Subject: Football robots for our technical colleges

Dear design office,

Our regional education authority runs a football league for its technical colleges. We will buy the robots by public tender, about 150 a year over several years. We need a small humanoid robot that plays by itself on short artificial grass, in dry indoor halls.

It must walk in any direction, turn on the spot, find the ball ahead, to either side or at its own toes, and kick it. It will fall often, and must get up unaided from its front or back. The hands grip nothing, but each must push with 0.2 kg. Standing with its arms down it may be 550 mm tall at most, and it may weigh 3.5 kg at most, because pupils carry it. They will snatch it up by a handle, which must bear an upward pull of 90 N.

One charge must last 15 minutes of play. Pupils must be able to change the battery without tools and without restarting the robot's computer. For this, and for lessons at the bench, the colleges have 12 V, 5 A supplies with a 5.5 × 2.1 mm barrel plug. A network cable, an HDMI screen and a USB keyboard must plug in together. A teacher must be able to take the force off every joint at once with a button on the robot.

College staff will do the repairs with hand tools and a small stock of spares, so few kinds of spare count in the award. So does price: we want a mid-priced machine, well above a toy and well below a research robot.

Lastly, it should look like a friendly little white figure, not bare machinery, with eyes that light up.

Kind regards,
Purchasing, Technical Colleges

# The design

**What the game asks of the joints**

Turning on the spot, side steps and getting up need six axes in each leg, three in each arm and two in the neck: twenty. I take the robot at 3.0 kg, or 29.4 N.

| Case | Torque needed |
|---|---|
| Knee, one leg, bent 60° | 29.4 N × 93 mm × sin 30° = 1.37 N m |
| Hip roll, one leg | 29.4 N × 37 mm = 1.09 N m |
| Ankle pitch, weight on the heel's tip | 29.4 N × 78 mm = 2.3 N m |
| Shoulder, 0.2 kg at full reach | 1.96 N × 205 mm = 0.40 N m, plus about 0.17 for the arm |

At 12 V, a bus servo of 72 g gives 2.5 N m at stall, 0.5 N m without end and 55 rpm unloaded. It covers every case for a short time, the heel's tip only while the pack gives at least about 11 V. Below that, down to 9.9 V, the controller must keep the weight off the tip. On two legs, 0.5 N m holds the knees up to about 43° of bend, so the robot must rest straighter than it plays.

**Main choices**

| Choice | Taken | Alternative | Why it loses |
|---|---|---|---|
| Drives | twenty equal servos | 126 g servos in the legs | 12 × 54 g more makes 3.65 kg, and a second kind of spare |
| Hip and ankle | roll and pitch axes meet in a point | one servo above the other | two more case lengths of 50.6 mm make 455 mm into 556 |
| Structure | metal frame under thin covers | load-bearing shells | a cracked shell would also lose the joints' alignment |
| Leg yaw | a servo at each hip | five-axis legs | they turn only by skidding on the grass |

**Two servos crossed at one point**

In each hip and ankle the roll servo stands behind the pitch servo, its horn forward. A cross frame of 2 mm sheet ties them together, with two cheeks standing on edge. The fork's rear arm lies on the roll horn and its front arm on an idler. The horn alone locates the joint lengthways; the idler floats 1 mm each way, so bending errors don't clamp it.

The price is range. The hip rolls 58° each way upright but only 22° with the thigh 100° forward, and the controller must hold these limits.

**A bearing behind every straddled servo**

A bracket on the horn alone would tilt the output bearing with 1.9 N m in a 90 N landing (90 N × 21 mm). Fifteen joints therefore have forks with a ball bearing opposite the horn. The hip-pitch, ankle-pitch, knee, elbow, shoulder-roll and head-tilt forks are 42 mm wide inside: the 35.5 mm case, and 3.25 mm at each end for horn or idler. Neck pan, shoulder pitch and hip yaw sit on the horn alone. The hip yaw's output bearing must therefore bear the 1.09 N m of standing on one leg, and more in a hard landing, which is to be tested.

**Feet for grass**

The sole is 148 × 66 mm, running on under toe and heel. Three times the robot's weight on the heel's tip bends it most at the fork's edge: 90 N × 56.5 mm / 44 mm³ = 116 MPa, against a yield of about 190. The ankle holds only 32 N there (2.5 N m / 78 mm) and then gives way, so its gears take the shock.

**Torso, battery and handle**

The hip yaw servos leave 38.4 mm between them. A 34 mm wide pack fits there, low down, and leaves to the rear. The computer stands on the deck above, and the sub-controller behind the shoulders.

The handle joins two wings of the chest frame. At 90 N each wing carries 45 N × 90 mm at the handle's front screw, which is 53 MPa in plain bending in the section through that hole. I estimate a local peak of 124 MPa at the roots.

**Making 150 a year**

Sixteen kinds of resin piece would need as many moulds, which 150 robots a year don't repay. They are printed. Brackets are laser-cut and bent, with the inside radius equal to the thickness.

| Pieces | Material | Process | What it asks of the shape |
|---|---|---|---|
| Brackets, frames, sole, handle | aluminium 5052-H32, 1.5 to 3 mm | laser, brake (the handle rolled), black anodising | one thickness a piece, open bends |
| Idlers, caps, spacers | aluminium 6061-T6 | turned | round, few cross holes |
| Covers, turf plates, lenses | resin | printed | mostly 1.5 mm walls, screw bosses |
| Circuit boards | FR4 | placed and soldered | flat, on standoffs |
| Battery liner | polycarbonate film | cut, bent hot | 0.5 mm |
| Battery pads, pull ribbon | foam, polyester cloth | laser-cut | flat |

Servos, bearings, computer, camera, speaker, pack, connectors, warning signs and screws are bought.

**Power and leads**

The pack feeds through a 15 A blade fuse that is changed from outside. Seven chains of at most three servos each have a resettable fuse. The 12 V inlet gives the servos 3.5 A at most and the logic and computer 1.4 A: 4.9 A of the supply's 5. Walking takes about 4 A and getting up about 11 A, so the robot must try neither without a pack.

Leads cross the joints in open, braided loops, tied on both sides so that no plug is pulled. The shoulder and camera loops flex more tightly than is usual for such wire, and count as wearing parts. Their life must be tested before release.

**Assembly and repair**

1. Fit the battery bay to the pelvis deck, then build each leg from the hip down and hang it from the deck.
2. Add the computer, then the chest with its three servos and the sub-controller.
3. Add arms, neck and head.
4. Fit the remaining covers, handle, fuse and pack.

Servos come out with hex keys, and the covers need a crosshead driver as well. A hip yaw servo takes longest, because its screws lie under the computer. One servo is the spare for all twenty joints.

**Check against the brief**

| Target | Verdict |
|---|---|
| 550 mm tall | met: 455 mm upright, about 482 at worst as the head bows |
| 3.5 kg | met by estimate: 3.0 kg, with 1.44 in the servos (20 × 72 g); the first robot must be weighed |
| Walk, turn, kick on grass | to be tested; the hip alone swings the sole at up to 1.3 m/s unloaded (5.76 rad/s × 219.5 mm) |
| Find the ball | to be tested with the lens; the head pans 100° each way and bows 54°; with the body upright, the toe's tip then lies about 34° below the lens's axis, so the lens must see that far down |
| Get up unaided | to be tested; two straight arms push 24 N, and the feet carry part of the 29 N |
| Push 0.2 kg | met as a push: 0.57 N m against 2.5 at stall; held at full reach it slightly exceeds the continuous torque |
| Handle, 90 N | to be tested at the wing roots |
| 15 minutes' play | to be tested; 1.8 Ah at 5.4 A (about 4 A for walking, 1.4 A for logic and computer) gives 20 minutes |
| Battery change | no tools: met, with thumb screw and pull ribbon, while a second person holds reset; the computer's change-over to the inlet is to be tested |
| 12 V, 5 A supply | to be tested: 4.9 A by calculation leaves only 0.1 A for the limiter's tolerance, so its setting must come down by any tolerance beyond that |
| Three plugs at once | to be tested: HDMI and USB centres are only 9.5 mm apart in height, so thick plugs may touch; if they do, the port block must space them wider |
| Force off by a button | missed: the force is off only while reset is pressed, and on release the joints can close again on a finger that is being freed. Before any robot goes to a college, the controller board must keep the power off until start is pressed. The latch for this has still to be worked out, so that it also wakes in the off state, and the model doesn't have it |
| Hand tools, few spares | hand tools: met; spares: one kind of servo, but 21 kinds of sheet-metal part and 16 of resin piece |
| Dry halls | met; the servos are not sealed |
| White figure, lit eyes | met from the front; hips, ankles and the backs of the legs stay open |
| Falls | to be tested, above all the printed covers |
| Mid price | not shown: servos, pieces and assembly must be costed at 150 a year before the tender |

**Weak spots**

- There are no brakes: the robot folds when power goes, also when reset is pressed. Someone should hold the handle.
- The knee folds fully only in a squat.
- Some moving parts pass each other with less than 1 mm, so a bent bracket will rub. If the fall tests bend one that far, it must be stiffened or its gap widened.
- Pupils' fingers can get into the open hips, ankles and backs of the legs, where 2.5 N m squeezes with 125 N at 20 mm from an axis. Guards or finger-wide gaps would cost the knees their deep squat, so each shin cover bears a yellow sign against crushed hands (ISO 7010-W024) on its outer side, and the manual has the main switch turned off before anyone touches the legs. Unlike reset, this switch keeps the force off once it is let go. It also stops the computer, so the battery, whose thumb screw is close to the open hips, is changed with the switch on: the robot lies on its front, and a second person holds reset until all hands are clear. The hazard stays open, as a sign stops no finger: the buyer must be asked whether guards and a shallower squat will do.

design.py (build123d, millimetres) builds the pieces and their assembly, and ends with product, the parts list, where each made piece names the folder of its shop programs. Its other words: bodies: what moves as one, the first standing still; joins: how the copies of a body hold; joints: a tree, each at 0 in the pose drawn; order: each copy with the way it comes from, and how far; show: about six seconds of the product at work; yearly: how many are made in a year; spec: the ratings, loads, sizes and flows of such a product; drives: what moves each axis; tools: tool points with their payload; balances: it walks, flies, swims or balances; harnesses: wires and cables with their ends, holds and runs, cut to length. Part 1 of 3:

FILE: design.py
"""Small humanoid soccer robot: twenty bus servos in bent aluminium brackets, under white covers.

Each link has its own frame: X forward, Y left, Z up with straight legs and hanging arms, its origin on its joint.
"""

import math
from functools import cache

from build123d import *


X, Y, Z = Vector(1, 0, 0), Vector(0, 1, 0), Vector(0, 0, 1)
SIDES = {"left": 1, "right": -1}

# ---- Skeleton, from the middle of the shoulder line
THIGH = SHIN = 93
ANKLE_HEIGHT = 33.5
HIP_X, HIP_Y, HIP_Z = -5, 37, -122.2
SHOULDER_Y, SHOULDER_DROP = 82, 16
UPPER_ARM, ELBOW_OFFSET, FOREARM = 60, 16, 129
NECK_Z = 50.5

LEAN, PAN, TILT = 11, 8, 42
THIGH_FORWARD = {"left": 30, "right": 23}
LEFT_SHIN_BACK = 27
ARM_POSE = {"left": (47, 20, 124), "right": (43, 20, 122)}  # back, out, bent
# The ranges are the controller's limits; each joint runs its whole range with the other axis of its hip or ankle straight.
# As in any cross joint, roll shrinks toward the ends of pitch, and the controller holds it to (pitch: roll, straight between them):
#   hip    -27 to 41: 58, 60: 42, 80: 30, 100: 22 each way
#   ankle  -71: -2 to 0, -40: -18 to 6, -20: -40 to 24, 0 to 35: -60 to 40, 60: -36 to 34, 79: -12 to 12
# The knee folds fully only in a squat
RANGES = {
    "neck pan": (-100, 100), "head tilt": (-21, 54),
    "shoulder pitch": (-180, 180), "shoulder roll": (0, 170), "elbow": (-4, 156),
    "hip yaw": (-40, 140), "hip roll": (-58, 58), "hip pitch": (-27, 100),
    "knee": (0, 130), "ankle pitch": (-71, 79), "ankle roll": (-60, 40),
}

# ---- Threads and their clearance holes
M2, M2_CLEAR, M25, M25_CLEAR, M3, M3_CLEAR = 2, 2.3, 2.5, 2.7, 3, 3.4
CLINCH_HOLE, STUD_HOLE, INSERT_D, GLUE_GAP, TAPPING_PILOT = 4.2, M25, 4, 0.1, 1.85
BOSS_D, WELL_D, COUNTERSINK_D, ACCESS_D = 7.6, 5.2, 4.5, 4.1

# ---- Servo, Dynamixel MX-28T: axis along Z, horn toward +Z, tail toward -Y
CASE_HALF_W, CASE_HALF_H, CASE_HEAD, CASE_TAIL = 17.8, 17.75, 14.2, 36.4
CORE_HALF_W, CORE_HEAD, CORE_TAIL = 12.8, 13, 31.5
FLANGE, FLANGE_T = 15, 4.5
PANEL_R, PANEL_TAIL, PANEL_GAP = 11.5, 30.2, 0.3
HEAD_HOLE, UPPER_HOLE, LOWER_HOLE, TAIL_HOLE = (11, 11), (15, -6.2), (15, -23.2), (8.5, -33.7)
SOCKET_X, SOCKET_Y = 10.3, -20  # Molex SPOX 5267-03, one in each side
HORN, HORN_D, HORN_T, HORN_PCD, PILOT_D, PILOT_H = 21, 22, 3, 16, 8, 1.5
BEARING_BORE, BEARING_D, BEARING_W, BEARING_FLANGE_D, BEARING_FLANGE_T = 6, 10, 2.5, 11.2, 0.5  # idler bearing MF106
IDLER_GAP = HORN - CASE_HALF_H
IDLER_T, IDLER_RECESS_D, LEAD_IN = 2.6, BEARING_FLANGE_D + 0.4, 0.3
IDLER_PIN_D, IDLER_PIN_DEPTH = 1, 4
CAP_D, CAP_HEAD_D, CAP_SHANK, CAP_H = BEARING_BORE - 0.01, 8, IDLER_GAP + 0.4, 4.6  # g6 in the bearing, which floats on it

# ---- Brackets: the inside bend radius is one thickness
THICK, THIN = 2, 1.5
FORK_R, FORK_HALF = 11.5, 12
FORK_OUT = HORN + THICK
YOKE_REACH, NECK_REACH, SHOULDER_REACH, FOREARM_REACH = 31.6, 27, 24.5, 28
YOKE_HALF = 17  # at the rear arm, which brings the roll torque
TAIL_WEB, KNEE_WEB, PRONG_R = 39.6, 38.5, 3.2
CHEEK_ROOT, CHEEK_ROOT_LOW, CHEEK_ROOT_TOP, CHEEK_BOTTOM, CHEEK_KINK = 15.7, -32, -11.2, -37.5, 20  # the cross frame's side walls
THIGH_REACH = THIGH - KNEE_WEB - THIN
SOLE_TOP = THICK - ANKLE_HEIGHT
ROLL_HORN, FRONT_ARM, FRONT_TAB = -25.5, 25.75, 21
ROLL_SERVO = ROLL_HORN - HORN
# A roll joint is located along its axis by the horn. Its idler floats each way by more than the bends' tolerance and the frame's give
ROLL_FLOAT = 1
IDLER_TAB = FRONT_ARM - HORN_T - ROLL_FLOAT - THIN
ROLL_CAP_SHANK, ROLL_CAP_H, ROLL_CAP_DROP = HORN_T + 2 * ROLL_FLOAT, ROLL_FLOAT + HORN_T + THICK, ROLL_FLOAT + HORN_T - IDLER_GAP
KNEE_SCREWS = [(x, y) for x in (-7, 7) for y in (-9, 9)]
FOOT_FORK_SCREWS = [(x, y) for x in (-16, 1, 18) for y in (-7.5, 7.5)]
SHIN_WEB_X, SHIN_WEB_TOP, SHIN_WEB_BOTTOM = 19, -14, -42
THIGH_TIE, SHIN_TIES = (-6, -22), [(-6, -36), (-6, -72)]  # bridges for cable ties
KNEE_TIE_X = -21  # on a tongue of the knee bracket
THIGH_WINDOW, SHIN_WINDOW = (3, -31), (-2.5, -48)
ARM_WEB = -38.3
HAND_Y, HAND_HALF, HAND_KINK, HAND_ANGLE = 13, 17, -112, 15
HAND_SCREWS = [(x - ELBOW_OFFSET, y) for x in (-7, 7) for y in (-7, 7)]

# ---- Torso frames
CHEST_SIDE = SHOULDER_Y - SHOULDER_REACH - HORN + FLANGE
CHEST_TOP = NECK_Z - NECK_REACH - HORN + FLANGE
YAW_SERVO_Z = HIP_Z + YOKE_REACH + HORN
SEAT_T, DOWEL_HOLE = 3, 4.7
DECK = YAW_SERVO_Z + FLANGE + SEAT_T
DECK_FRONT, PANEL_X = 33, -79
# A hip yaw servo's eight holes, forward and outward of its axis: four screws come through the deck,
# four hold the seat to the servo, and the heads of two of these are its dowels in the deck
YAW_SCREWS = [(y, way * x) for way, (x, y) in ((1, HEAD_HOLE), (-1, HEAD_HOLE), (-1, LOWER_HOLE), (1, TAIL_HOLE))]
YAW_DOWELS, SEAT_SCREWS = [(y, -x) for x, y in (UPPER_HOLE, TAIL_HOLE)], [(y, x) for x, y in (UPPER_HOLE, LOWER_HOLE)]
WAIST_TOP, WAIST_TABS, WAIST_SCREWS, CHEST_FOOT = -38, [(-18, 0.5), (11.5, 20)], [(15.75, -43), (-13, -43)], -47
CHEST_COVER_SCREWS, COVER_STANDOFF = [(11, -36), (-13, -36)], 3
DECK_SLOT, GROMMET_L, GROMMET_W, GROMMET_WALL, GROMMET_LIP = (-66, 29), 19, 9.5, 1, 1.5
WING_X, WING_ANGLE, WING_LENGTH, WING_BOTTOM, WING_TOP = -22, 16, 48, -8, 13
WING_ROOT, WING_FLARE = -14, 12  # a wing deepens toward its root, where the handle's load bends it most
CARRIER_X, CARRIER_SCREWS = -38.5, [(8, 8), (8, -3)]
NECK_TIE, SHOULDER_TIE = (-39.5, 4), (40, -13.5)  # (x, y) on the bridge, (y, z) on the carrier
STANDOFF, BOARD_T = 6, 1.6
PC_REAR, PC_SIZE, PC_HEADER_H = -64, 94, 7.5
PC_SCREWS = [(x, s * y) for x, y in ((-59, 41), (22, 36)) for s in (1, -1)]
PC_HEADERS = {"power": (-31, 28), "link": (-58, 3), "camera": (-60, -12), "speaker": (24, 24)}
CONTROLLER_W, CONTROLLER_H, CONTROLLER_Z = 72, 56, -10
CONTROLLER_SCREWS = [(x, y) for x in (-32, 32) for y in (-3, 18)]  # all above the rear panel, where a driver reaches them
SPEAKER_Z = -31
BATTERY_L, BATTERY_W, BATTERY_H, BAY_FRONT = 74, 34, 30, 20
PAD_FREE, PAD_T, END_PAD_Z, LINER_T = 3, 2, 7.5, 0.5
BAY_FLOOR, BAY_HALF, BAY_REAR = DECK - PAD_T - BATTERY_H - LINER_T, 18, -76
BAY_SCREWS = [(-50.5, 26), (-50.5, -26), (27.5, 0), (-52, -43.3)]
PACK_REAR = BAY_FRONT - PAD_T - BATTERY_L
CATCH_X, CATCH_W = PACK_REAR - PAD_T, 18
BAY_WING_X, RIBBON_L, RIBBON_W, RIBBON_T, RIBBON_OUT = BAY_REAR - 2 * THIN, 90, 16, 0.3, 34
BAY_STRAP, FIN_X, FIN_TIP, FIN_Z, FIN_H = (-56, -45), -46, 29.5, -76, 9  # each leg's loom is tied to a fin of the bay
XT60_Y, XT60_Z, XT60_PITCH, XT60_FLANGE = 28.5, -67.5, 22.5, 2.5  # XT60E-M panel socket
FUSE_AT, FUSE_CUTOUT, FUSE_GRIP = (43, -73.5), (7, 13), 0.06
XT60_GRIP = 0.06
BALANCE_AT, XH_PLUG = (-83, 0, -75), (12.3, 5.7, 7.8)  # JST XH 4 plug
# The computer's ports face the rear, right of the pack, where no limb passes: y, z, and width, height and depth of each socket
PORTS = {"RJ45": (-31.2, -74.2, 13.5, 16, 16), "HDMI A": (-44.5, -61.5, 15, 5.6, 11), "USB A": (-46.6, -71, 13.2, 5.8, 14)}
PORT_MOUTHS = {"RJ45": (8.4, 11.9, 13), "HDMI A": (14, 4.55, 7), "USB A": (12.5, 5.12, 9)}
PORT_SCREWS, PORT_PLATE, PORT_PLAY = [(-28, -60), (-43, -78.5)], 3, 0.2
PORT_WING_TIP, PORT_STAY_W, PC_PORT_HEADER = -55.5, 5.8, (-40, -29)

# ---- Rear panel, (y, z)
SWITCH_AT, JACK_AT = (35, -30.5), (11, -30.5)
BUTTONS = {"mode": (-16, -24.5), "start": (-16, -33.5), "reset": (-33, -36)}
PANEL_SCREWS = [(24, -42.5), (-24, -42.5)]
BUTTON_BOARD_AT, BUTTON_BOARD_W, BUTTON_BOARD_H = (-21, -30), 40, 26
BUTTON_SCREWS = [(-5.5, -38), (-36, -22)]

# ---- Handle: places along the frame's wing, and heights
HANDLE_T, HANDLE_ROOT, HANDLE_STRAIGHT, HANDLE_BOTTOM, HANDLE_TOP, HANDLE_RISE, HANDLE_EAR = 3, 30, 107, -9.5, 4.5, 5, 18
HANDLE_SCREWS, HANDLE_SPACER_D, HANDLE_EAR_L = [(34.5, 8), (43, 0)], 7, 16
GRIP_START, GRIP_WALL, GRIP_RIB, GRIP_PITCH = 63, 0.6, 0.3, 4

# ---- Covers
WALL, SEAM_GAP = 1.5, 0.3
TORSO_HALF, TORSO_TOP, TORSO_SEAM, TORSO_R, WAIST_Z = 56.5, 22.8, -28, 7, -57
# x, height of the ridge, height and half width at the shoulder, the same at the belly, the two corner radii
CHEST_ROWS = [
    *((x, 23, 22.6, TORSO_HALF, -80, TORSO_HALF, TORSO_R, 16) for x in range(TORSO_SEAM, 1, 7)), (7, 22.8, 22, TORSO_HALF, -80, TORSO_HALF, 8, 18),
    (14, 21.8, 18.5, TORSO_HALF, -80, TORSO_HALF, 10, 21), (21, 18, 11, 55.6, -79, 55.6, 13, 24), (30, 7, -1, 49.5, -77, 48, 19, 28),
    (38, -4, -11, 39, -73, 35, 22, 26), (44, -16, -20, 26, -66, 21, 17, 16), (47, -25, -27, 14, -56, 10, 9, 8),
]
CHEST_NOTCH, SEAM_NOTCH = (26, -45), (-34, -18, 11.5, 15.5, 0.8)
BACK_X, BACK_HALF, HUMP, SLOPE_FOOT, BACK_BOTTOM = PANEL_X - WALL, 51, (-66.5, 30), 0, -49
BACK_FACET = [(-76, 51.5, -20), (-54, 53.8, -42), (BACK_X, 46.5, BACK_BOTTOM)]
VENT_Y, VENT_FIRST, VENT_PITCH, VENT_COUNT, VENT_L, VENT_HOOK = 28, 10.5, 5, 5, 19, 1.5
TONGUE, TONGUE_T, TONGUE_PLAY, TONGUE_BOTTOM, CHEST_RIB_Y = 3.5, 1.2, 0.2, -46, 32
# z, front, half width, corner radius
THIGH_ROWS = [(22, 17, 28.5, 10), (-10, 20, 28.5, 10), (-42, 23, 28.5, 10), (-66, 22.5, 28.3, 10), (-80, 20.8, 27.7, 10), (-92, 20, 27.4, 10)]
THIGH_SIDE = [(-13, 18, 9), (-13, -48, 20), (-19, -65, 8), (-15, -88, 2), (30, -88), (30, -40), (19, -8, 30), (8, 18, 10)]
THIGH_COVER_SCREWS = [(5, -18), (6, -42)]
HIP_DOME, HIP_DOME_FLARE = YOKE_REACH - THICK - 0.5, 13  # the cover's top is a ball about the hip, and rolls under the yoke
SHIN_ROWS = [(18, 24, 30.5, 9), (-12, 27, 30.5, 9), (-45, 24.7, 30.5, 9), (-78, 20, 30.2, 9), (-110, 18, 28.5, 9)]
SHIN_SIDE = [(5, 14, 2), (-5, -5, 20), (-22, -25, 40), (-41, -38, 4), (-39.5, -74, 5), (-14, -106, 12), (7, -104, 14), (16, -76, 20), (32, -30), (32, 14)]
SHIN_COVER_SCREWS = [(8, -30), (6, -66)]
SIGN_X, SIGN_Z, SIGN_SIDE, SIGN_T = -9, -60, 25, 0.2  # warning sign: its middle line and foot on the shin, clear of the heel toe-down
INNER_ANKLE = [(-50, -64), (0, -101, 10), (25, -78), (25, -120), (-50, -120)]  # cut away for the foot to roll
THIGH_NOTCH, SHIN_NOTCH, KNEE_SEAM = (9, -9), (5, -74), (9, -70)
ANKLE_FACET, CREASE = [(0, -74), (-5, -86, 20), (-5, -108), (30, -108), (30, -74)], 0.4
THIGH_OPENING, SHIN_OPENING, FRONT_WALL_END = 24, 20.6, -44
# z, inner and outer face, half width, corner radius
FOREARM_ROWS = [(-10, -23, 26.5, 19, 5), (-38, -23, 27, 20.5, 8), (-66, -20, 26, 21.5, 9), (-92, -12, 22.5, 21, 7), (HAND_KINK, -2, 18, 19.7, 4)]
FOREARM_NOTCHES, FOREARM_SCREWS = (-41, -68), (-50, -80)
ARM_COVER_HALF = 20.6
ARM_COVER_ROWS = [(-45, 22), (-16, 22), (4, 19.8), (13, 15.5)]  # z, outer face
ARM_COVER_SLOTS = (-9, 9)
FOOT_L, FOOT_W, FOOT_X, FOOT_Y, FOOT_TOP, INSTEP_X, TOE_TOP = 104, 66, 1, 10, -18, 17, -23.5
FOOT_POCKETS = [(-47, -24), (-19, 11), (18, 49)]
FOOT_COVER_SCREWS = [(-39, -8), (-39, 12), (-24, 20), (25, 20), (25, -17.5)]
ANKLE_WELL, WELL_BEVEL = (-30, 31, 33.5), 4.5  # rear, front and outer edge
CALF_GROOVE_W, CALF_GROOVE = 7, [(-53, -25.5), (-33, -32), (-24, -32), (-24, -15), (-53, -15)]  # the calf dips into it toe-down
EDGE_FACET_W, EDGE_FACET_DEPTH = 5, 0.8  # on the foot's outer edge at the instep; it runs out toward the heel
TOE_PLATE, HEEL_PLATE, TURF_PEG, TURF_LUG, TURF_T = 17, 27, 9, 4, 1.2
TOE_SCREW_Z, HEEL_SCREW_Z, HEEL_T, HEEL_BEVEL = -27.5, -25.6, 2.8, 11

# ---- Head: an egg about a line along X, rows of (x, radius)
EGG_Z, HEAD_SEAM = 20, 13
EGG_ROWS = [(-56, 0), (-51, 17), (-36, 33), (-5, 41.5), (22, 36), (38, 21), (44, 0)]
# x, then ridge, root, lower edge and crease as (y, z), and the corner radius
EAR_ROWS = [
    (-65, (15.5, 63), (13.8, 58), (17, 57.4), (18.6, 61.5), 0.9), (-57, (15, 64), (10, 46), (21, 42), (25, 56), 1.6),
    (-46, (14.5, 64.5), (7, 38), (29.5, 29), (29, 54), 2.4), (-30, (14, 64.5), (5, 36), (35.5, 16), (33.5, 50), 3),
    (-10, (13, 64), (4, 36), (39.5, 12), (37.5, 44), 4), (11, (11, 58), (4, 36), (37.5, 15), (34.5, 38), 5),
]
EYE_D, PUPIL_D, EYE_YAW, EYE_RISE, EYE_SEAT, LENS_T = 25, 13, 32, 8, 39.4, 4.2
BROW_D, BROW_RISE, BROW_SEAT = 9, 43, 39.6
CAMERA_Z, CAMERA_D, CAMERA_SCREWS = 32, 11, [(-8.5, 23), (8.5, 23)]
CAMERA_FOOT, CAMERA_BOARD = 1.5, 1
HEAD_BOARD_SCREWS, FACE_SCREWS = [(-9, 14), (9, 14)], [(-8, 5), (8, 5), (-18.5, 42), (18.5, 42)]
FACE_POST_D, HEAD_LIP_D, HEAD_LIP, HELMET_RIB_Y = 7, 75, 2, 9.5
CHIN = NECK_Z - TORSO_TOP - 0.8  # below the tilt axis with the head right down, so that it pans over the shoulders
CHEEK_SEAM, SEAM_W = [(-3, 29), (-13, -3, 5), (4, -7, 14), (20, -2), (20, 29)], 0.6
HEAD_BOARD = [(-21.5, 14, 2), (-17, 9.5, 2), (17, 9.5, 2), (21.5, 14, 2), (21.5, 32, 2), (8, 45.5, 2), (-8, 45.5, 2), (-21.5, 32, 2)]
HEAD_SCREWS = [(-29.5, 1), (29.5, 1)]
STAY_BOTTOM, STAY_TOP, STAY_SCREW = -3, 25, (HEAD_HOLE[0], -HEAD_HOLE[1])  # the side walls of the head bracket


# ---- Sketch and sheet helpers
def both(*points):
    """The points and their mirror images about the second axis."""
    return [(s * p[0], *p[1:]) for p in points for s in (1, -1)]


def symmetric(corners):
    """A whole outline from its right half, listed upward."""
    return [*corners, *((-c[0], *c[1:]) for c in reversed(corners))]


def outline(corners):
    """A face from corners (x, y) or (x, y, radius)."""
    points, turns = [Vector(c[0], c[1]) for c in corners], []
    for k, here in enumerate(points):
        radius = corners[k][2] if len(corners[k]) > 2 else 0
        back, on = (points[k - 1] - here).normalized(), (points[(k + 1) % len(points)] - here).normalized()
        if not radius:
            turns.append([here])
            continue
        half = math.acos(back.dot(on)) / 2
        leg, depth = radius / math.tan(half), radius / math.sin(half) - radius
        turns.append([here + back * leg, here + (back + on).normalized() * depth, here + on * leg])
    edges = []
    for turn, following in zip(turns, turns[1:] + turns[:1]):
        if len(turn) > 1:
            edges.append(Edge.make_three_point_arc(*turn))
        edges.append(Edge.make_line(turn[-1], following[0]))
    face = Face(Wire(edges))
    return face if face.normal_at().Z > 0 else -face


def oblong(x0, x1, y0, y1, radius=0):
    return outline([(x0, y0, radius), (x1, y0, radius), (x1, y1, radius), (x0, y1, radius)])


def inset(corners, depth):
    """Corners (x, y, radius) of a convex outline, moved in by a wall."""
    points, moved = [Vector(c[0], c[1]) for c in corners], []
    for k, here in enumerate(points):
        back, on = (points[k - 1] - here).normalized(), (points[(k + 1) % len(points)] - here).normalized()
        there = here + (back + on).normalized() * (depth / math.sin(math.acos(back.dot(on)) / 2))
        moved.append((there.X, there.Y, corners[k][2] - depth))
    return moved


def block(x0, x1, y0, y1, z0, z1):
    return Solid.make_box(abs(x1 - x0), abs(y1 - y0), abs(z1 - z0), Plane((min(x0, x1), min(y0, y1), min(z0, z1))))


def rod(diameter, start, along, length):
    return Solid.make_cylinder(diameter / 2, length, Plane(start, z_dir=along))


def side_plane(y):
    """Sketches in (x, z) at that y; extrusions run toward -Y."""
    return Plane.XZ.offset(-y)


def discs(points, diameter):
    return [Face(Wire.make_circle(diameter / 2, Plane((x, y, 0)))) for x, y in points]


def horn_circle(count=8, first=45):
    """The horn's M2 holes; with four, those on the diagonals or on the axes."""
    turns = [math.radians(first + 360 * k / count) for k in range(count)]
    return [(HORN_PCD / 2 * math.cos(t), HORN_PCD / 2 * math.sin(t)) for t in turns]


def horn_holes(x=0, y=0):
    """Mates with the HN07 horn: its pilot, and eight M2 on a 16 circle."""
    return discs([(x, y)], PILOT_D + 0.2) + discs([(x + u, y + v) for u, v in horn_circle()], M2_CLEAR)


def panel_outline(gap=0):
    """The raised panel on each face of the servo."""
    r, tail = PANEL_R + gap, PANEL_TAIL + gap
    return outline([(-r, -tail, 5), (r, -tail, 5), (r, r, r - 0.5), (-r, r, r - 0.5)])


def tie_slots(points):
    """A slot on each side of a bridge that takes a cable tie."""
    return [oblong(x + d - 1, x + d + 1, z - 2, z + 2, 0.5) for x, z in points for d in (-2.2, 2.2)]


def bend(start, end, out, inward, thickness, angle=90, radius=None):
    """The bend that follows a flat's edge. The edge lies on the inner face; out runs on from the flat."""
    start, end = Vector(start), Vector(end)
    edge = Face(Wire.make_polygon([start, end, end - inward * thickness, start - inward * thickness]))
    return Solid.revolve(edge, angle, Axis(start + inward * (radius or thickness), out.cross(inward)))


def tangent(point, way, centre=(0, 0)):
    """Where a line from the point touches a fork's round end."""
    u, v = point[0] - centre[0], point[1] - centre[1]
    turn = math.atan2(v, u) + way * math.acos(FORK_R / math.hypot(u, v))
    return centre[0] + FORK_R * math.cos(turn), centre[1] + FORK_R * math.sin(turn)


def wing_plane(lift=0):
    """The outer face of the chest frame's left wing: x runs back along it, y is up, z is outward."""
    turn = math.radians(WING_ANGLE)
    back, outward = Vector(-math.cos(turn), -math.sin(turn), 0), Vector(-math.sin(turn), math.cos(turn), 0)
    return Plane(Vector(WING_X, CHEST_SIDE - THIN, 0) + outward * (2 * THIN + lift), back, outward)


def lamp_plane(yaw, rise, seat):
    """The seat of a lens in the face, its z pointing out."""
    yaw, rise = math.radians(yaw), math.radians(rise)
    out = Vector(math.cos(rise) * math.cos(yaw), math.cos(rise) * math.sin(yaw), math.sin(rise))
    return Plane(Z * EGG_Z + out * seat, Z.cross(out), out)


EYES = [lamp_plane(s * EYE_YAW, EYE_RISE, EYE_SEAT) for s in (1, -1)]
BROW = lamp_plane(0, BROW_RISE, BROW_SEAT)


# ---- The skin: outer bodies, and with a wall the room inside them
def egg(wall=0):
    tail, nose, girth = EGG_ROWS[0][0], EGG_ROWS[-1][0], max(r for _, r in EGG_ROWS)
    middle = (tail + nose) / 2
    rows = [(middle + (x - middle) * (1 - wall / (nose - middle)), EGG_Z - r * (1 - wall / girth)) for x, r in EGG_ROWS]
    with BuildPart() as part:
        with BuildSketch(Plane.XZ):
            with BuildLine():
                Spline(rows, tangents=[(0, -1), (0, 1)], tangent_scalars=(1, 1))
                Line(rows[-1], rows[0])
            make_face()
        revolve(axis=Axis(Z * EGG_Z, X))
    return part.part


def chin_plane(wall):
    return Plane.XY.rotated((0, -RANGES["head tilt"][1], 0)).offset(wall - CHIN)


@cache
def head_body(wall=0):
    with BuildPart() as ear:
        for x, *corners, radius in EAR_ROWS[2 if wall else 0:]:
            with BuildSketch(Plane.YZ.offset(x)):
                add(outline(inset([(*corner, radius) for corner in corners], wall)))
        loft()
    with BuildPart() as part:
        add(egg(wall))
        add(ear.part)
        add(ear.part.mirror(Plane.XZ))
        split(bisect_by=chin_plane(wall))
    return part.part


@cache
def head_shell():
    with BuildPart() as part:
        add(head_body())
        add(head_body(WALL), mode=Mode.SUBTRACT)
        with BuildSketch(Plane.XZ):  # the neck fork swings in this opening, and its screws' heads pass it
            add(outline([(-14, 3), (-30, -40), (56, -40), (56, -16), (12, 8)]))
        extrude(amount=FORK_OUT + 2.3, both=True, mode=Mode.SUBTRACT)
    return part.part


def chest_section(row, depth):
    _, ridge, shoulder, wide, belly, narrow, upper_r, lower_r = row
    corners = [(narrow, belly, lower_r), (wide, shoulder, upper_r), (0, ridge, wide), (-wide, shoulder, upper_r), (-narrow, belly, lower_r)]
    return outline(inset(corners, depth))


def chest_body(wall=0):
    with BuildPart() as part:
        for k, row in enumerate(CHEST_ROWS):
            before, after = CHEST_ROWS[max(k - 1, 0)], CHEST_ROWS[min(k + 1, len(CHEST_ROWS) - 1)]
            slope = math.atan2(before[3] - after[3], after[0] - before[0])
            with BuildSketch(Plane.YZ.offset(row[0] - wall * math.sin(slope))):
                add(chest_section(row, wall * math.cos(slope)))
        loft()
    return part.part


def back_body(wall=0):
    """The hump: flat facets with round edges. It runs on past the seam, to be cut there."""
    past = 2 * TORSO_R
    rise, taper = (HUMP[1] - TORSO_TOP) / (TORSO_SEAM - HUMP[0]), (TORSO_HALF - BACK_HALF) / (TORSO_SEAM - BACK_X)
    front, low = TORSO_SEAM + past, WAIST_Z - past
    side = [(front, low), (front, TORSO_TOP - past * rise), HUMP, (BACK_X, SLOPE_FOOT), (BACK_X, low)]
    plan = [(x, s * (TORSO_HALF + (x - TORSO_SEAM) * taper)) for x, s in ((0, -1), (0, 1), (BACK_X - past, 1), (BACK_X - past, -1))]
    with BuildPart() as part:
        with BuildSketch(Plane.XZ):
            add(outline(inset([(*corner, wall) for corner in side], wall)))
        extrude(amount=TORSO_HALF + past, both=True)
        with BuildSketch():
            add(outline(inset([(*corner, wall) for corner in plan], wall)))
        extrude(amount=-low, both=True, mode=Mode.INTERSECT)
        fillet([e for e in part.edges() if e.center().X < TORSO_SEAM and e.center().Z > WAIST_Z], TORSO_R - wall)
        for s in (1, -1):
            upper, front, lower = (Vector(x, s * y, z) for x, y, z in BACK_FACET)
            split(bisect_by=Plane(upper, z_dir=(front - upper).cross(lower - upper) * s).offset(-wall), keep=Keep.BOTTOM)
        with BuildPart(mode=Mode.SUBTRACT):  # a recess for each end of the handle
            with BuildSketch(wing_plane(WALL - wall)):
                add(oblong(HANDLE_ROOT - 1.5 - wall, HANDLE_STRAIGHT, HANDLE_BOTTOM + 1.5 - wall, 45, 5 + wall))
            extrude(amount=past + 6)
            mirror(about=Plane.XZ)
    return part.part


def leg_body(rows, wall=0):
    with BuildPart() as part:
        for z, front, half, radius in rows:
            with BuildSketch(Plane.XY.offset(z)):
                x, y = front - wall, half - wall
                add(outline([(-50 - wall, -y), (x, -y, radius - wall), (x, y, radius - wall), (-50 - wall, y)]))
        loft()
    return part.part


def hip_dome(wall=0):
    """A ball about the hip that runs out into a cone down the thigh."""
    radius, flare, low = HIP_DOME - wall, math.radians(HIP_DOME_FLARE), -THIGH - 10
    shoulder = (radius * math.cos(flare), radius * math.sin(flare))
    with BuildPart() as part:
        with BuildSketch(Plane.XZ.rotated((0, 0, 180))):
            with BuildLine():
                Polyline((0, radius), (0, low), (shoulder[0] + (shoulder[1] - low) * math.tan(flare), low), shoulder)
                RadiusArc((0, radius), shoulder, radius)
            make_face()
        revolve(axis=Axis.Z)
    return part.part


def thigh_body(wall=0):
    with BuildPart() as part:
        add(leg_body(THIGH_ROWS, wall))
        add(hip_dome(wall), mode=Mode.INTERSECT)
    return part.part


def shin_body(wall=0):
    return leg_body(SHIN_ROWS, wall)


@cache
def forearm_body(wall=0):
    with BuildPart() as part:
        for z, inner, outer, half, radius in FOREARM_ROWS:
            with BuildSketch(Plane.XY.offset(z)):
                add(oblong(wall - half - ELBOW_OFFSET, half - wall - ELBOW_OFFSET, inner + wall, outer - wall, radius - wall))
        loft()
    return part.part


def arm_body(wall=0):
    """The upper arm's plate: a flat outer face with two bevels toward the top."""
    with BuildPart() as part:
        for z, y in ARM_COVER_ROWS:
            with BuildSketch(Plane.XY.offset(z)):
                x = ARM_COVER_HALF - wall
                add(outline(symmetric([(x, -20 - wall), (x, y - wall, 3 - wall)])))
        loft(ruled=True)
    return part.part


# ---- Covers
def make_face_shell():
    with BuildPart() as bosses:
        add([rod(EYE_D + 3, eye.origin - eye.z_dir * 1.2, eye.z_dir, 8) for eye in EYES])
        add(rod(BROW_D + 3, BROW.origin - BROW.z_dir * 1.2, BROW.z_dir, 8))
        add([rod(FACE_POST_D, (FRONT_TAB + THIN, y, z), X, 30) for y, z in FACE_SCREWS])
        add(block(FRONT_TAB + THIN, 50, FACE_SCREWS[0][0], FACE_SCREWS[1][0], FACE_SCREWS[0][1] - 1, FACE_SCREWS[0][1] + 1))
        add([rod(6, (HEAD_SEAM, y, z), X, 30) for y, z in HEAD_SCREWS])
        add(egg(WALL / 2), mode=Mode.INTERSECT)
        split(bisect_by=chin_plane(WALL / 2))
    with BuildPart() as lip:  # it pilots the helmet
        add(rod(HEAD_LIP_D + 6, (HEAD_SEAM, 0, EGG_Z), X, HEAD_LIP))
        add(egg(WALL / 2), mode=Mode.INTERSECT)
        add(rod(HEAD_LIP_D, (HEAD_SEAM, 0, EGG_Z), -X, HEAD_LIP))
        chamfer(lip.edges().group_by(Axis.X)[0], LEAD_IN)
        add(rod(HEAD_LIP_D - 2 * TONGUE_T, (0, 0, EGG_Z), X, 30), mode=Mode.SUBTRACT)
        split(bisect_by=Plane.XY.offset(HEAD_SCREWS[0][1] + 6))
    with BuildPart() as part:
        add(head_shell())
        split(bisect_by=Plane.YZ.offset(HEAD_SEAM))
        add(bosses.part)
        add(lip.part)
        for seat, diameter in ((EYES[0], EYE_D), (EYES[1], EYE_D), (BROW, BROW_D)):
            add(rod(diameter + 0.3, seat.origin, seat.z_dir, 10), mode=Mode.SUBTRACT)
            add(rod(diameter - 2.5, seat.origin - seat.z_dir * 2, seat.z_dir, 10), mode=Mode.SUBTRACT)
        add(rod(CAMERA_D - 2, (30, 0, CAMERA_Z), X, 20), mode=Mode.SUBTRACT)
        add([rod(TAPPING_PILOT, (FRONT_TAB + THIN, y, z), X, 6) for y, z in FACE_SCREWS], mode=Mode.SUBTRACT)
        add([rod(TAPPING_PILOT, (HEAD_SEAM, y, z), X, 6) for y, z in HEAD_SCREWS], mode=Mode.SUBTRACT)
        add(microphone_slits(), mode=Mode.SUBTRACT)
    return part.part


def microphone_slits():
    with BuildPart() as part:
        with BuildSketch(side_plane(-31)):
            with Locations((13, 26)):
                SlotOverall(20, 2.6, rotation=-16)
            with Locations((17, 11)):
                SlotOverall(4, 1.4, rotation=-16)
        extrude(amount=14)
        mirror(about=Plane.XZ)
    return part.part


def make_helmet_shell():
    with BuildPart() as tubes:
        add([rod(BOSS_D, (HEAD_SEAM, y, z), -X, 60) for y, z in HEAD_SCREWS])
        add(egg(WALL / 2), mode=Mode.INTERSECT)
    low, high = TAIL_WEB - TONGUE_PLAY, TAIL_WEB + THIN + TONGUE_PLAY
    with BuildPart() as ribs:  # they fork over the bracket's web, and pass a blow on the ears into it
        with BuildSketch(side_plane(HELMET_RIB_Y), side_plane(-HELMET_RIB_Y)):
            add(outline([(-8, 70), (-40, 70), (-40, 54), (-17, low - 2.5, 3), (-8, low - 2.5), (-8, low - 0.5), (-9, low), (-13.2, low, 0.5),
                         (-13.2, high, 0.5), (-9, high), (-8, high + 0.5)]))
        extrude(amount=1, both=True)
        add(head_body(WALL / 2), mode=Mode.INTERSECT)
    with BuildPart() as seams:
        with BuildSketch(side_plane(-26)):
            add(outline(CHEEK_SEAM))
            offset(amount=-SEAM_W, mode=Mode.SUBTRACT)
            add(oblong(CHEEK_SEAM[0][0] + SEAM_W, 30, CHEEK_SEAM[0][1] - 1, 40), mode=Mode.SUBTRACT)
        extrude(amount=20)
        mirror(about=Plane.XZ)
        add(egg(CREASE), mode=Mode.SUBTRACT)
    with BuildPart() as part:
        add(head_shell())
        split(bisect_by=Plane.YZ.offset(HEAD_SEAM), keep=Keep.BOTTOM)
        add(tubes.part)
        add(ribs.part)
        add(seams.part, mode=Mode.SUBTRACT)
        add([rod(4.8, (HEAD_SEAM - WALL, y, z), -X, 60) for y, z in HEAD_SCREWS], mode=Mode.SUBTRACT)
        add([rod(M2_CLEAR + 0.1, (HEAD_SEAM, y, z), -X, 3) for y, z in HEAD_SCREWS], mode=Mode.SUBTRACT)
        with BuildSketch(Plane.XY.offset(3)):  # the leads leave at the nape
            add(oblong(-46, 0, -13, 13, 9))
        extrude(amount=-30, mode=Mode.SUBTRACT)
        add(microphone_slits(), mode=Mode.SUBTRACT)
    return part.part


def lens(diameter, height, rim):
    with BuildPart() as part:
        with BuildSketch(Plane.XZ):
            with BuildLine():
                Polyline((0, height), (0, 0), (diameter / 2, 0), (diameter / 2, rim))
                TangentArc((0, height), (diameter / 2, rim), tangent=(1, 0))
            make_face()
        revolve(axis=Axis.Z)
    return part.part


def make_eye_lens():
    with BuildPart() as part:
        add(lens(EYE_D, LENS_T, 2.2))
        add(rod(PUPIL_D + 0.2, Z * LENS_T / 2, Z, LENS_T), mode=Mode.SUBTRACT)
    return part.part


def make_pupil():
    """Masks the lamp, so that the eye lights as a ring."""
    return lens(PUPIL_D, LENS_T / 2 + 0.2, 1.7)


def make_brow_lens():
    return lens(BROW_D, 3.8, 2.8)


def make_chest_cover():
    with BuildPart() as part:
        add(chest_body())
        add(chest_body(WALL), mode=Mode.SUBTRACT)
        with BuildSketch(Plane.XZ):  # open below for the hips, and slotted to slide over the shoulder horns
            add(outline([(-40, WAIST_Z), (-40, -90), (30, -90), (24, -72, 6), (12, WAIST_Z, 6)]))
            add([oblong(-50, 12.5, -12.5, 12.5, 12), oblong(*SEAM_NOTCH)])
        extrude(amount=60, both=True, mode=Mode.SUBTRACT)
        with BuildSketch(Plane.XY.offset(15)):
            add(oblong(-50, 12.5, -12.5, 12.5, 12))
        extrude(amount=15, mode=Mode.SUBTRACT)
        for s in (1, -1):
            seats = [(x, s * (CHEST_SIDE + COVER_STANDOFF), z) for x, z in CHEST_COVER_SCREWS]
            add([rod(BOSS_D, seat, Y * s, 1) for seat in seats])
            add(wells(seats, Y * s, M25_CLEAR), mode=Mode.SUBTRACT)
        with BuildSketch(side_plane(CHEST_RIB_Y), side_plane(-CHEST_RIB_Y)):  # ribs that bear on the frame's bridge
            bridge, roof = CHEST_TOP + THIN + TONGUE_PLAY, TORSO_TOP - 1
            add(outline([(-19, roof), (-15, bridge), (5, bridge), (5, roof)]))
        extrude(amount=1, both=True)
        with BuildSketch(Plane.XZ):
            with Locations(CHEST_NOTCH):
                SlotOverall(6, 2, rotation=90)
        extrude(amount=60, both=True, mode=Mode.SUBTRACT)
        with BuildSketch(Plane.YZ.offset(42)):  # speaker grille
            with Locations((0, SPEAKER_Z - 4)), GridLocations(1, 4, 1, 5):
                SlotOverall(15, 1.8)
        extrude(amount=10, mode=Mode.SUBTRACT)
    return part.part


def wells(seats, outward, clear=M2_CLEAR, floor=WALL):
    """Counterbored holes for the screws that hold a cover on its seats."""
    return [rod(clear + 0.2, seat, outward, 12).fuse(rod(WELL_D, Vector(seat) + outward * floor, outward, 12)) for seat in seats]


def make_back_cover():
    down = Vector(BACK_X - HUMP[0], 0, SLOPE_FOOT - HUMP[1]).normalized()
    seam, last_vent = Plane.YZ.offset(TORSO_SEAM - SEAM_GAP), VENT_FIRST + (VENT_COUNT - 1) * VENT_PITCH
    with BuildPart() as tongue:  # it slides under the chest cover's edge
        with BuildSketch(seam):
            add(chest_section(CHEST_ROWS[0], 0))
        extrude(amount=-TONGUE)
        add(back_body(WALL / 2), mode=Mode.INTERSECT)
        for x, depth in ((0, 0), (TONGUE - 1, 0), (TONGUE, LEAD_IN)):
            with BuildSketch(seam.offset(x)):
                add(chest_section(CHEST_ROWS[0], WALL + TONGUE_PLAY + depth))
        loft(ruled=True)
        with BuildSketch(seam):
            add(chest_section(CHEST_ROWS[0], WALL + TONGUE_PLAY + TONGUE_T))
        extrude(amount=TONGUE, both=True, mode=Mode.SUBTRACT)
        split(bisect_by=Plane.XY.offset(TONGUE_BOTTOM))
        add(block(BACK_X, 0, -CASE_HALF_W - 2, CASE_HALF_W + 2, 0, 40), mode=Mode.SUBTRACT)
    with BuildPart() as part:
        add(back_body())
        add(back_body(WALL), mode=Mode.SUBTRACT)
        with BuildSketch(Plane.XZ):
            add(outline([(seam.origin.X, BACK_BOTTOM), (seam.origin.X, 40), (-90, 40), (-90, BACK_BOTTOM), (-77, BACK_BOTTOM, 5), (-58, WAIST_Z, 10),
                         (-40, WAIST_Z, 3), (-35, BACK_BOTTOM, 3)]))
        extrude(amount=60, both=True, mode=Mode.INTERSECT)
        add(tongue.part)
        with BuildSketch(Plane((HUMP[0], 0, HUMP[1]), down, down.cross(-Y))):
            with Locations([(VENT_FIRST + k * VENT_PITCH, s * VENT_Y) for k in range(VENT_COUNT) for s in (1, -1)]):
                SlotOverall(VENT_L, 2, rotation=90)
            with Locations([(u, s * VENT_Y) for u in (VENT_FIRST - VENT_HOOK, last_vent + VENT_HOOK) for s in (1, -1)]), GridLocations(1, VENT_L - 4, 1, 2):
                SlotOverall(2 * VENT_HOOK + 1, 1.6)
        extrude(amount=4, both=True, mode=Mode.SUBTRACT)
        with BuildSketch(Plane.YZ.offset(PANEL_X + 1)):
            with Locations(SWITCH_AT):
                RectangleRounded(11, 16, 1)
            with Locations(JACK_AT):
                RegularPolygon(7.5, 6, rotation=30)
            with Locations(BUTTONS["mode"], BUTTONS["start"]):
                RectangleRounded(8, 7, 1)
            with Locations(BUTTONS["reset"]):
                RectangleRounded(10, 10, 1)
            add(discs(PANEL_SCREWS, M2_CLEAR + 0.2))
        extrude(amount=-4, mode=Mode.SUBTRACT)
        with BuildSketch(Plane.XY.offset(18)):  # the head's leads come in here
            add(oblong(-54, -10, -8, 8, 6))
        extrude(amount=15, mode=Mode.SUBTRACT)
        with BuildSketch(Plane.XZ):  # and the arms' leads here
            add([oblong(-41, -10, -17, -3, 4), oblong(*SEAM_NOTCH)])
        extrude(amount=60, both=True, mode=Mode.SUBTRACT)
        with BuildPart(mode=Mode.SUBTRACT):
            with BuildSketch(wing_plane(-1)):
                add(discs(HANDLE_SCREWS, HANDLE_SPACER_D + 0.6))
            extrude(amount=4)
            mirror(about=Plane.XZ)
    return part.part


def leg_cover(body, rows, side, screws, notch, opening, open_to, ribs=None):
    """Wraps the front and both sides of a leg link; the front stops short where the cross block swings."""
    with BuildPart() as part:
        add(body())
        add(body(WALL), mode=Mode.SUBTRACT)
        with BuildSketch(Plane.XZ):
            add(outline(side))
        extrude(amount=40, both=True, mode=Mode.INTERSECT)
        with BuildSketch(Plane.YZ):
            add(oblong(-opening, opening, FRONT_WALL_END, open_to, 3))
        extrude(amount=40, both=True, mode=Mode.SUBTRACT)
        if ribs:
            add(ribs)
        for s in (1, -1):
            seats = [(x, s * FORK_OUT, z) for x, z in screws]
            add([rod(BOSS_D, seat, Y * s, rows[1][2] - FORK_OUT - 0.9) for seat in seats])
            add(wells(seats, Y * s, floor=THICK), mode=Mode.SUBTRACT)
        with BuildSketch(Plane.XZ):
            with Locations(notch):
                SlotOverall(8, 2.2)
        extrude(amount=40, both=True, mode=Mode.SUBTRACT)
    return part.part


def make_thigh_cover():
    with BuildPart() as ribs:  # they stiffen the side walls from the lower boss into the dome, outside the horn's screws
        add([block(-1, 3, s * (FORK_OUT + 2.4), s * 40, FRONT_WALL_END, 12) for s in (1, -1)])
        add(thigh_body(WALL / 2), mode=Mode.INTERSECT)
    with BuildPart() as seams:
        with BuildSketch(Plane.XZ):
            x, z = KNEE_SEAM
            add(oblong(x - SEAM_W, x, -THIGH, z))
        extrude(amount=40, both=True)
        add(leg_body(THIGH_ROWS, CREASE), mode=Mode.SUBTRACT)
    with BuildPart() as part:
        add(leg_cover(thigh_body, THIGH_ROWS, THIGH_SIDE, THIGH_COVER_SCREWS, THIGH_NOTCH, THIGH_OPENING, 30, ribs.part))
        add(seams.part, mode=Mode.SUBTRACT)
    return part.part


def make_left_shin_cover():
    with BuildPart() as facet:
        with BuildSketch(Plane.XZ):
            add(outline(ANKLE_FACET))
        extrude(amount=-40)
        add(shin_body(CREASE), mode=Mode.SUBTRACT)
    with BuildPart() as part:
        add(leg_cover(shin_body, SHIN_ROWS, SHIN_SIDE, SHIN_COVER_SCREWS, SHIN_NOTCH, SHIN_OPENING, -SHIN - 30))
        add(facet.part, mode=Mode.SUBTRACT)
        with BuildSketch(Plane.XZ):
            add(outline(INNER_ANKLE))
        extrude(amount=40, mode=Mode.SUBTRACT)
    return part.part


def make_right_shin_cover():
    with BuildPart() as part:
        mirror(make_left_shin_cover(), about=Plane.XZ)
    return part.part


def make_upper_arm_cover():
    with BuildPart() as part:
        add(arm_body())
        add(arm_body(WALL), mode=Mode.SUBTRACT)
        with BuildSketch(Plane.YZ):  # the walls stop below horn and idler, and above the elbow servo
            add(outline([(-16, -41.5, 3), (18.4, -41.5), (18.4, -47), (30, -47), (30, 10), (12, 10), (12, -12, 11), (-16, -12, 5)]))
        extrude(amount=30, both=True, mode=Mode.INTERSECT)
        for s in (1, -1):
            seats = [(s * FLANGE, *hole) for hole in (UPPER_HOLE, LOWER_HOLE)]
            add([rod(BOSS_D, seat, X * s, ARM_COVER_HALF - FLANGE - 1) for seat in seats])
            add(wells(seats, X * s, M25_CLEAR), mode=Mode.SUBTRACT)
        add(block(-CASE_HALF_H - 0.3, CASE_HALF_H + 0.3, 0, PANEL_R + 0.1, -40, 0), mode=Mode.SUBTRACT)
        with BuildSketch(side_plane(30)):
            with Locations([(x, 1) for x in ARM_COVER_SLOTS]):
                RectangleRounded(4, 11, 1)
        extrude(amount=18, mode=Mode.SUBTRACT)
    return part.part


def make_forearm_cover():
    with BuildPart() as bosses:
        add([rod(6, (-ELBOW_OFFSET, HAND_Y + THICK, z), Y, 20) for z in FOREARM_SCREWS])
        add(forearm_body(WALL / 2), mode=Mode.INTERSECT)
    with BuildPart() as part:
        add(forearm_body())
        add(forearm_body(WALL), mode=Mode.SUBTRACT)
        with BuildSketch(Plane.YZ):  # only the outer face runs up over the fork
            add(outline([(-30, -34), (19, -27), (24, -13), (30, -13), (30, 0), (-30, 0)]))
        extrude(amount=50, both=True, mode=Mode.SUBTRACT)
        with BuildSketch(side_plane(30)):
            with Locations([(s * 20 - ELBOW_OFFSET, z) for z in FOREARM_NOTCHES for s in (1, -1)]):
                SlotOverall(16, 2.2)
        extrude(amount=12, mode=Mode.SUBTRACT)
        add(bosses.part)
        add([rod(TAPPING_PILOT, (-ELBOW_OFFSET, HAND_Y + THICK, z), Y, 7) for z in FOREARM_SCREWS], mode=Mode.SUBTRACT)
        with BuildSketch(side_plane(0)):  # the driver's way in
            add(discs([(-ELBOW_OFFSET, z) for z in FOREARM_SCREWS], 7))
        extrude(amount=30, mode=Mode.SUBTRACT)
    return part.part


def make_left_foot_cover():
    heel, toe, inner, outer = FOOT_X - FOOT_L / 2, FOOT_X + FOOT_L / 2, FOOT_Y - FOOT_W / 2, FOOT_Y + FOOT_W / 2
    rear, front, rim = ANKLE_WELL

    def top(x):
        return FOOT_TOP + (TOE_TOP - FOOT_TOP) * max(x - INSTEP_X, 0) / (toe - INSTEP_X)

    def pocket(x0, x1, floor):
        return outline([(x0, floor, 0.8), (x1, floor, 0.8), (x1, top(x1) - 2, 0.8), (x0, top(x0) - 2, 0.8)])

    with BuildPart() as part:
        with BuildSketch(side_plane(outer)):
            add(outline([(heel, SOLE_TOP), (toe, SOLE_TOP), (toe, TOE_TOP, 1), (INSTEP_X, FOOT_TOP, 10), (heel, FOOT_TOP, 1)]))
        extrude(amount=FOOT_W)
        run_out = FOOT_POCKETS[0][0]
        slope = (EDGE_FACET_DEPTH / (INSTEP_X - run_out), EDGE_FACET_DEPTH / EDGE_FACET_W, 1)
        split(bisect_by=Plane((run_out, outer, FOOT_TOP), z_dir=slope), keep=Keep.BOTTOM)
        with BuildSketch(side_plane(outer)):
            add([pocket(x0, x1, SOLE_TOP + WALL) for x0, x1 in FOOT_POCKETS])
        extrude(amount=5, mode=Mode.SUBTRACT)
        with BuildSketch(side_plane(inner)):
            add([pocket(heel + 4, -33, SOLE_TOP + WALL), pocket(34, toe - 4, SOLE_TOP + WALL)])
        extrude(amount=-5, mode=Mode.SUBTRACT)
        with BuildSketch(side_plane(rim)):  # hollow from below
            add(pocket(front + 2, toe - 8, SOLE_TOP - 2))
        extrude(amount=rim - inner - 7, mode=Mode.SUBTRACT)
        with BuildSketch(Plane.XY.offset(SOLE_TOP + 2)):  # the ankle's well, and those of the screws under the roll servo
            add([oblong(rear, front, inner - 5, rim, 3), *discs(FOOT_COVER_SCREWS, WELL_D)])
        extrude(amount=20, mode=Mode.SUBTRACT)
        for z, shorter, y in ((FOOT_TOP - 3, 8, rim - 0.5), (FOOT_TOP + 0.5, 0, rim + WELL_BEVEL)):
            with BuildSketch(Plane.XY.offset(z)):
                add(oblong(rear + 2 + shorter, INSTEP_X + 2 - shorter, rim - 5, y))
        loft(mode=Mode.SUBTRACT)
        with BuildSketch(side_plane(rim)):
            add(outline(CALF_GROOVE))
        extrude(amount=CALF_GROOVE_W, mode=Mode.SUBTRACT)
        add(rod(39, (heel - 1, 0, 0), X, 30), mode=Mode.SUBTRACT)
        with BuildSketch(Plane.XY.offset(SOLE_TOP)):
            add(oblong(ROLL_HORN - 0.4, FRONT_ARM + THICK + 0.4, -FORK_HALF - 0.4, FORK_HALF + 0.4))
            add(discs(FOOT_COVER_SCREWS, M2_CLEAR + 0.2))
        extrude(amount=3, mode=Mode.SUBTRACT)
        for x, z, inward in ((heel, HEEL_SCREW_Z, X), (toe, TOE_SCREW_Z, -X)):
            add(rod(INSERT_D + GLUE_GAP, (x, FOOT_Y, z), inward, 6.5), mode=Mode.SUBTRACT)
            add([rod(2.8, (x, FOOT_Y + s * TURF_PEG, z), inward, 2.5) for s in (1, -1)], mode=Mode.SUBTRACT)
    return part.part


def make_right_foot_cover():
    with BuildPart() as part:
        mirror(make_left_foot_cover(), about=Plane.XZ)
    return part.part


def turf_outline(length):
    return outline([(0, -FOOT_W / 2), (length, 2 - FOOT_W / 2, 4), (length, FOOT_W / 2 - 2, 4), (0, FOOT_W / 2)])

def turf_plate(length, top, screw_z, thickness=TURF_T):
    """Caps the sole's end at toe and heel; the sole beneath carries the robot. The origin is on its screw, at the foot's end face."""
    floor = SOLE_TOP - screw_z
    with BuildPart() as part:
        with BuildSketch(Plane.XY.offset(floor)):
            add(turf_outline(length))
        extrude(amount=thickness)
        with BuildSketch(Plane.YZ):
            add(outline(symmetric([(FOOT_W / 2, floor), (FOOT_W / 2, floor + TURF_T), (FOOT_W / 2 - HEEL_BEVEL, floor + thickness)])))
        extrude(amount=length, mode=Mode.INTERSECT)
        with BuildSketch(Plane.YZ):
            add(outline(symmetric([(TURF_PEG + 8, floor + 1), (TURF_PEG + 2, top - screw_z, 2)])))
        extrude(amount=TURF_LUG)
        add([rod(2.4, (0, s * TURF_PEG, 0), -X, 2) for s in (1, -1)])
        add(rod(M3_CLEAR, (0, 0, 0), X, TURF_LUG), mode=Mode.SUBTRACT)
    return part.part


def make_toe_plate():
    return turf_plate(TOE_PLATE, TOE_TOP, TOE_SCREW_Z)


def make_heel_plate():
    return turf_plate(HEEL_PLATE, HEEL_SCREW_Z + 4, HEEL_SCREW_Z, HEEL_T)


# ---- Limb brackets
def fork(reach, near=-HORN, far=HORN, offset=0, near_half=FORK_HALF):
    """A U of thick sheet. Its arms carry the Y axis, their inner faces at near and far; the web lies reach below."""
    foot, top = 2 * THICK - reach, THICK - reach
    taper = [(near_half, 0, 5), (FORK_HALF, FORK_HALF, 5)] if near_half > FORK_HALF else []
    with BuildPart() as part:
        with BuildSketch(Plane((offset, 0, -reach))):
            add(outline(symmetric([(near_half, near + THICK), *taper, (FORK_HALF, far - THICK)])))
        extrude(amount=THICK)
        for half, root, face, out in ((near_half, near + THICK, near, -Y), (FORK_HALF, far - THICK, far + THICK, Y)):
            x0, x1 = offset - half, offset + half
            left, right = (x0, foot + 3), (x1, foot + 3)
            add(bend((x0, root, top), (x1, root, top), out, Z, THICK))
            with BuildSketch(side_plane(face)):
                with BuildLine():
                    Polyline(tangent(left, -1), left, (x0, foot), (x1, foot), right, tangent(right, 1))
                    ThreePointArc(tangent(right, 1), (0, FORK_R), tangent(left, -1))
                make_face()
                add(horn_holes(), mode=Mode.SUBTRACT)
            extrude(amount=THICK)
    return part.part


def pierced_fork(holes, reach, **sizes):
    with BuildPart() as part:
        add(fork(reach, **sizes))
        with BuildSketch(Plane.XY.offset(-reach)):
            add(holes)
        extrude(amount=THICK, mode=Mode.SUBTRACT)
    return part.part


def make_neck_fork():
    """With the head bowed as it is built, a hole in each arm lets the screws of its stays pass"""
    screw = Vector(*STAY_SCREW).rotate(Axis.Z, -TILT)
    with BuildPart() as part:
        add(pierced_fork(horn_holes(), NECK_REACH))
        with BuildSketch(Plane.XZ):
            add(discs([(screw.X, screw.Y)], WELL_D))
        extrude(amount=FORK_OUT, both=True, mode=Mode.SUBTRACT)
    return part.part


def make_shoulder_fork():
    return pierced_fork(horn_holes(SHOULDER_DROP), SHOULDER_REACH, offset=SHOULDER_DROP)


def make_forearm_fork():
    return pierced_fork(discs(HAND_SCREWS, CLINCH_HOLE), FOREARM_REACH, offset=-ELBOW_OFFSET)


def roll_fork(holes, screws, reach, rear_half=FORK_HALF):
    """Its Y is the robot's forward: the rear arm stands in front of the roll horn, whose four screws and their driver
    pass through the front arm. The web's screws are countersunk, so that the block swings past them."""
    sink = (COUNTERSINK_D - M2_CLEAR) / 2
    with BuildPart() as part:
        add(pierced_fork(holes + discs(screws, M2_CLEAR), reach, near=ROLL_HORN + THICK, far=FRONT_ARM, near_half=rear_half))
        with Locations([(x, y, THICK - reach - sink / 2) for x, y in screws]):
            Cone(M2_CLEAR / 2, COUNTERSINK_D / 2, sink, mode=Mode.SUBTRACT)
        with BuildSketch(side_plane(FRONT_ARM + THICK)):
            add(discs(horn_circle(4, 0), ACCESS_D))
        extrude(amount=THICK, mode=Mode.SUBTRACT)
    return part.part


def make_hip_yoke():
    return roll_fork(horn_holes()[:1], horn_circle(), YOKE_REACH, YOKE_HALF)


def make_foot_fork():
    return roll_fork([], [(y, x) for x, y in FOOT_FORK_SCREWS], -SOLE_TOP)


def make_thigh_fork():
    with BuildPart() as part:
        add(pierced_fork(discs(KNEE_SCREWS, CLINCH_HOLE) + discs([(0, 0)], 12), THIGH_REACH))
        with BuildSketch(Plane.XZ):
            add(discs(THIGH_COVER_SCREWS, M2) + tie_slots([THIGH_TIE]) + discs([THIGH_WINDOW], 10))
        extrude(amount=FORK_OUT, both=True, mode=Mode.SUBTRACT)
    return part.part


def make_shin_frame():
    root, ankle = SHIN_WEB_X - THICK, (0, -SHIN)
    upper, lower = (FORK_R + 1, SHIN_WEB_TOP), (FORK_R + 1, SHIN_WEB_BOTTOM)
    with BuildPart() as part:
        with BuildSketch(side_plane(-HORN)):
            with BuildLine():
                Polyline(tangent(upper, 1), upper, (root, SHIN_WEB_TOP), (root, SHIN_WEB_BOTTOM), lower, tangent(lower, -1, ankle))
                ThreePointArc(tangent(lower, -1, ankle), (0, -SHIN - FORK_R), (-FORK_R, -SHIN))
                Line((-FORK_R, -SHIN), (-FORK_R, 0))
                ThreePointArc((-FORK_R, 0), (0, FORK_R), tangent(upper, 1))
            make_face()
            add(horn_holes() + horn_holes(*ankle), mode=Mode.SUBTRACT)
            add(discs(SHIN_COVER_SCREWS, M2) + tie_slots(SHIN_TIES) + discs([SHIN_WINDOW], 12), mode=Mode.SUBTRACT)
        extrude(amount=THICK)
        add(bend((SHIN_WEB_X, THICK - HORN, SHIN_WEB_TOP), (SHIN_WEB_X, THICK - HORN, SHIN_WEB_BOTTOM), -Y, -X, THICK))
        mirror(about=Plane.XZ)
        with BuildSketch(Plane.YZ.offset(SHIN_WEB_X)):
            add(oblong(THICK - HORN, HORN - THICK, SHIN_WEB_BOTTOM, SHIN_WEB_TOP))
        extrude(amount=THICK)
    return part.part


def pronged_ear(half, foot, hole):
    """Lies on a servo's flange from its tail up to that side hole; the prongs pilot on the raised panel."""
    outer, inner, tip = hole[0] + PRONG_R, PANEL_R + PANEL_GAP, hole[1] + PRONG_R
    with BuildSketch() as ear:
        add(outline(symmetric([(half, foot), (half, -35.5), (outer, -29, 2), (outer, tip, PRONG_R - 0.1), (inner, tip, PRONG_R - 0.1),
                               (inner, -PANEL_TAIL - PANEL_GAP, 5)])))
        add(discs(both(TAIL_HOLE, hole), M25_CLEAR), mode=Mode.SUBTRACT)
    return ear.sketch


def plain_ear(half, foot):
    with BuildSketch() as ear:
        add(outline(symmetric([(half, foot), (half, -PANEL_TAIL - PANEL_GAP, 1.5)])))
        add(discs(both(TAIL_HOLE), M25_CLEAR), mode=Mode.SUBTRACT)
    return ear.sketch


def tail_saddle(front=13, web=TAIL_WEB, prongs=True):
    """A web across a servo's tail with an ear on each flange. The servo's axis is Y, its tail down."""
    edge = FLANGE - THIN
    with BuildPart() as part:
        with BuildSketch(side_plane(-FLANGE)):
            add(pronged_ear(13, THIN - web, LOWER_HOLE) if prongs else plain_ear(13, THIN - web))
        extrude(amount=THIN)
        add(bend((-13, -edge, -web), (13, -edge, -web), -Y, Z, THIN))
        mirror(about=Plane.XZ)
        with BuildSketch(Plane.XY.offset(-web)):
            add(oblong(-13, front, -edge, edge))
        extrude(amount=-THIN)
    return part.part


def make_knee_bracket():
    with BuildPart() as part:
        add(tail_saddle(web=KNEE_WEB))
        with BuildSketch(Plane(Z * -KNEE_WEB, Y, Z)):
            add(outline(symmetric([(5.2, KNEE_TIE_X - 4, 2), (5.2, -17, 4), (9, -13)])))
            add(tie_slots([(0, KNEE_TIE_X)]), mode=Mode.SUBTRACT)
        extrude(amount=-THIN)
        with BuildSketch(Plane.XY.offset(-KNEE_WEB)):
            add(discs(KNEE_SCREWS, M25_CLEAR) + discs([(0, 0)], 12))
        extrude(amount=-THIN, mode=Mode.SUBTRACT)
    return part.part
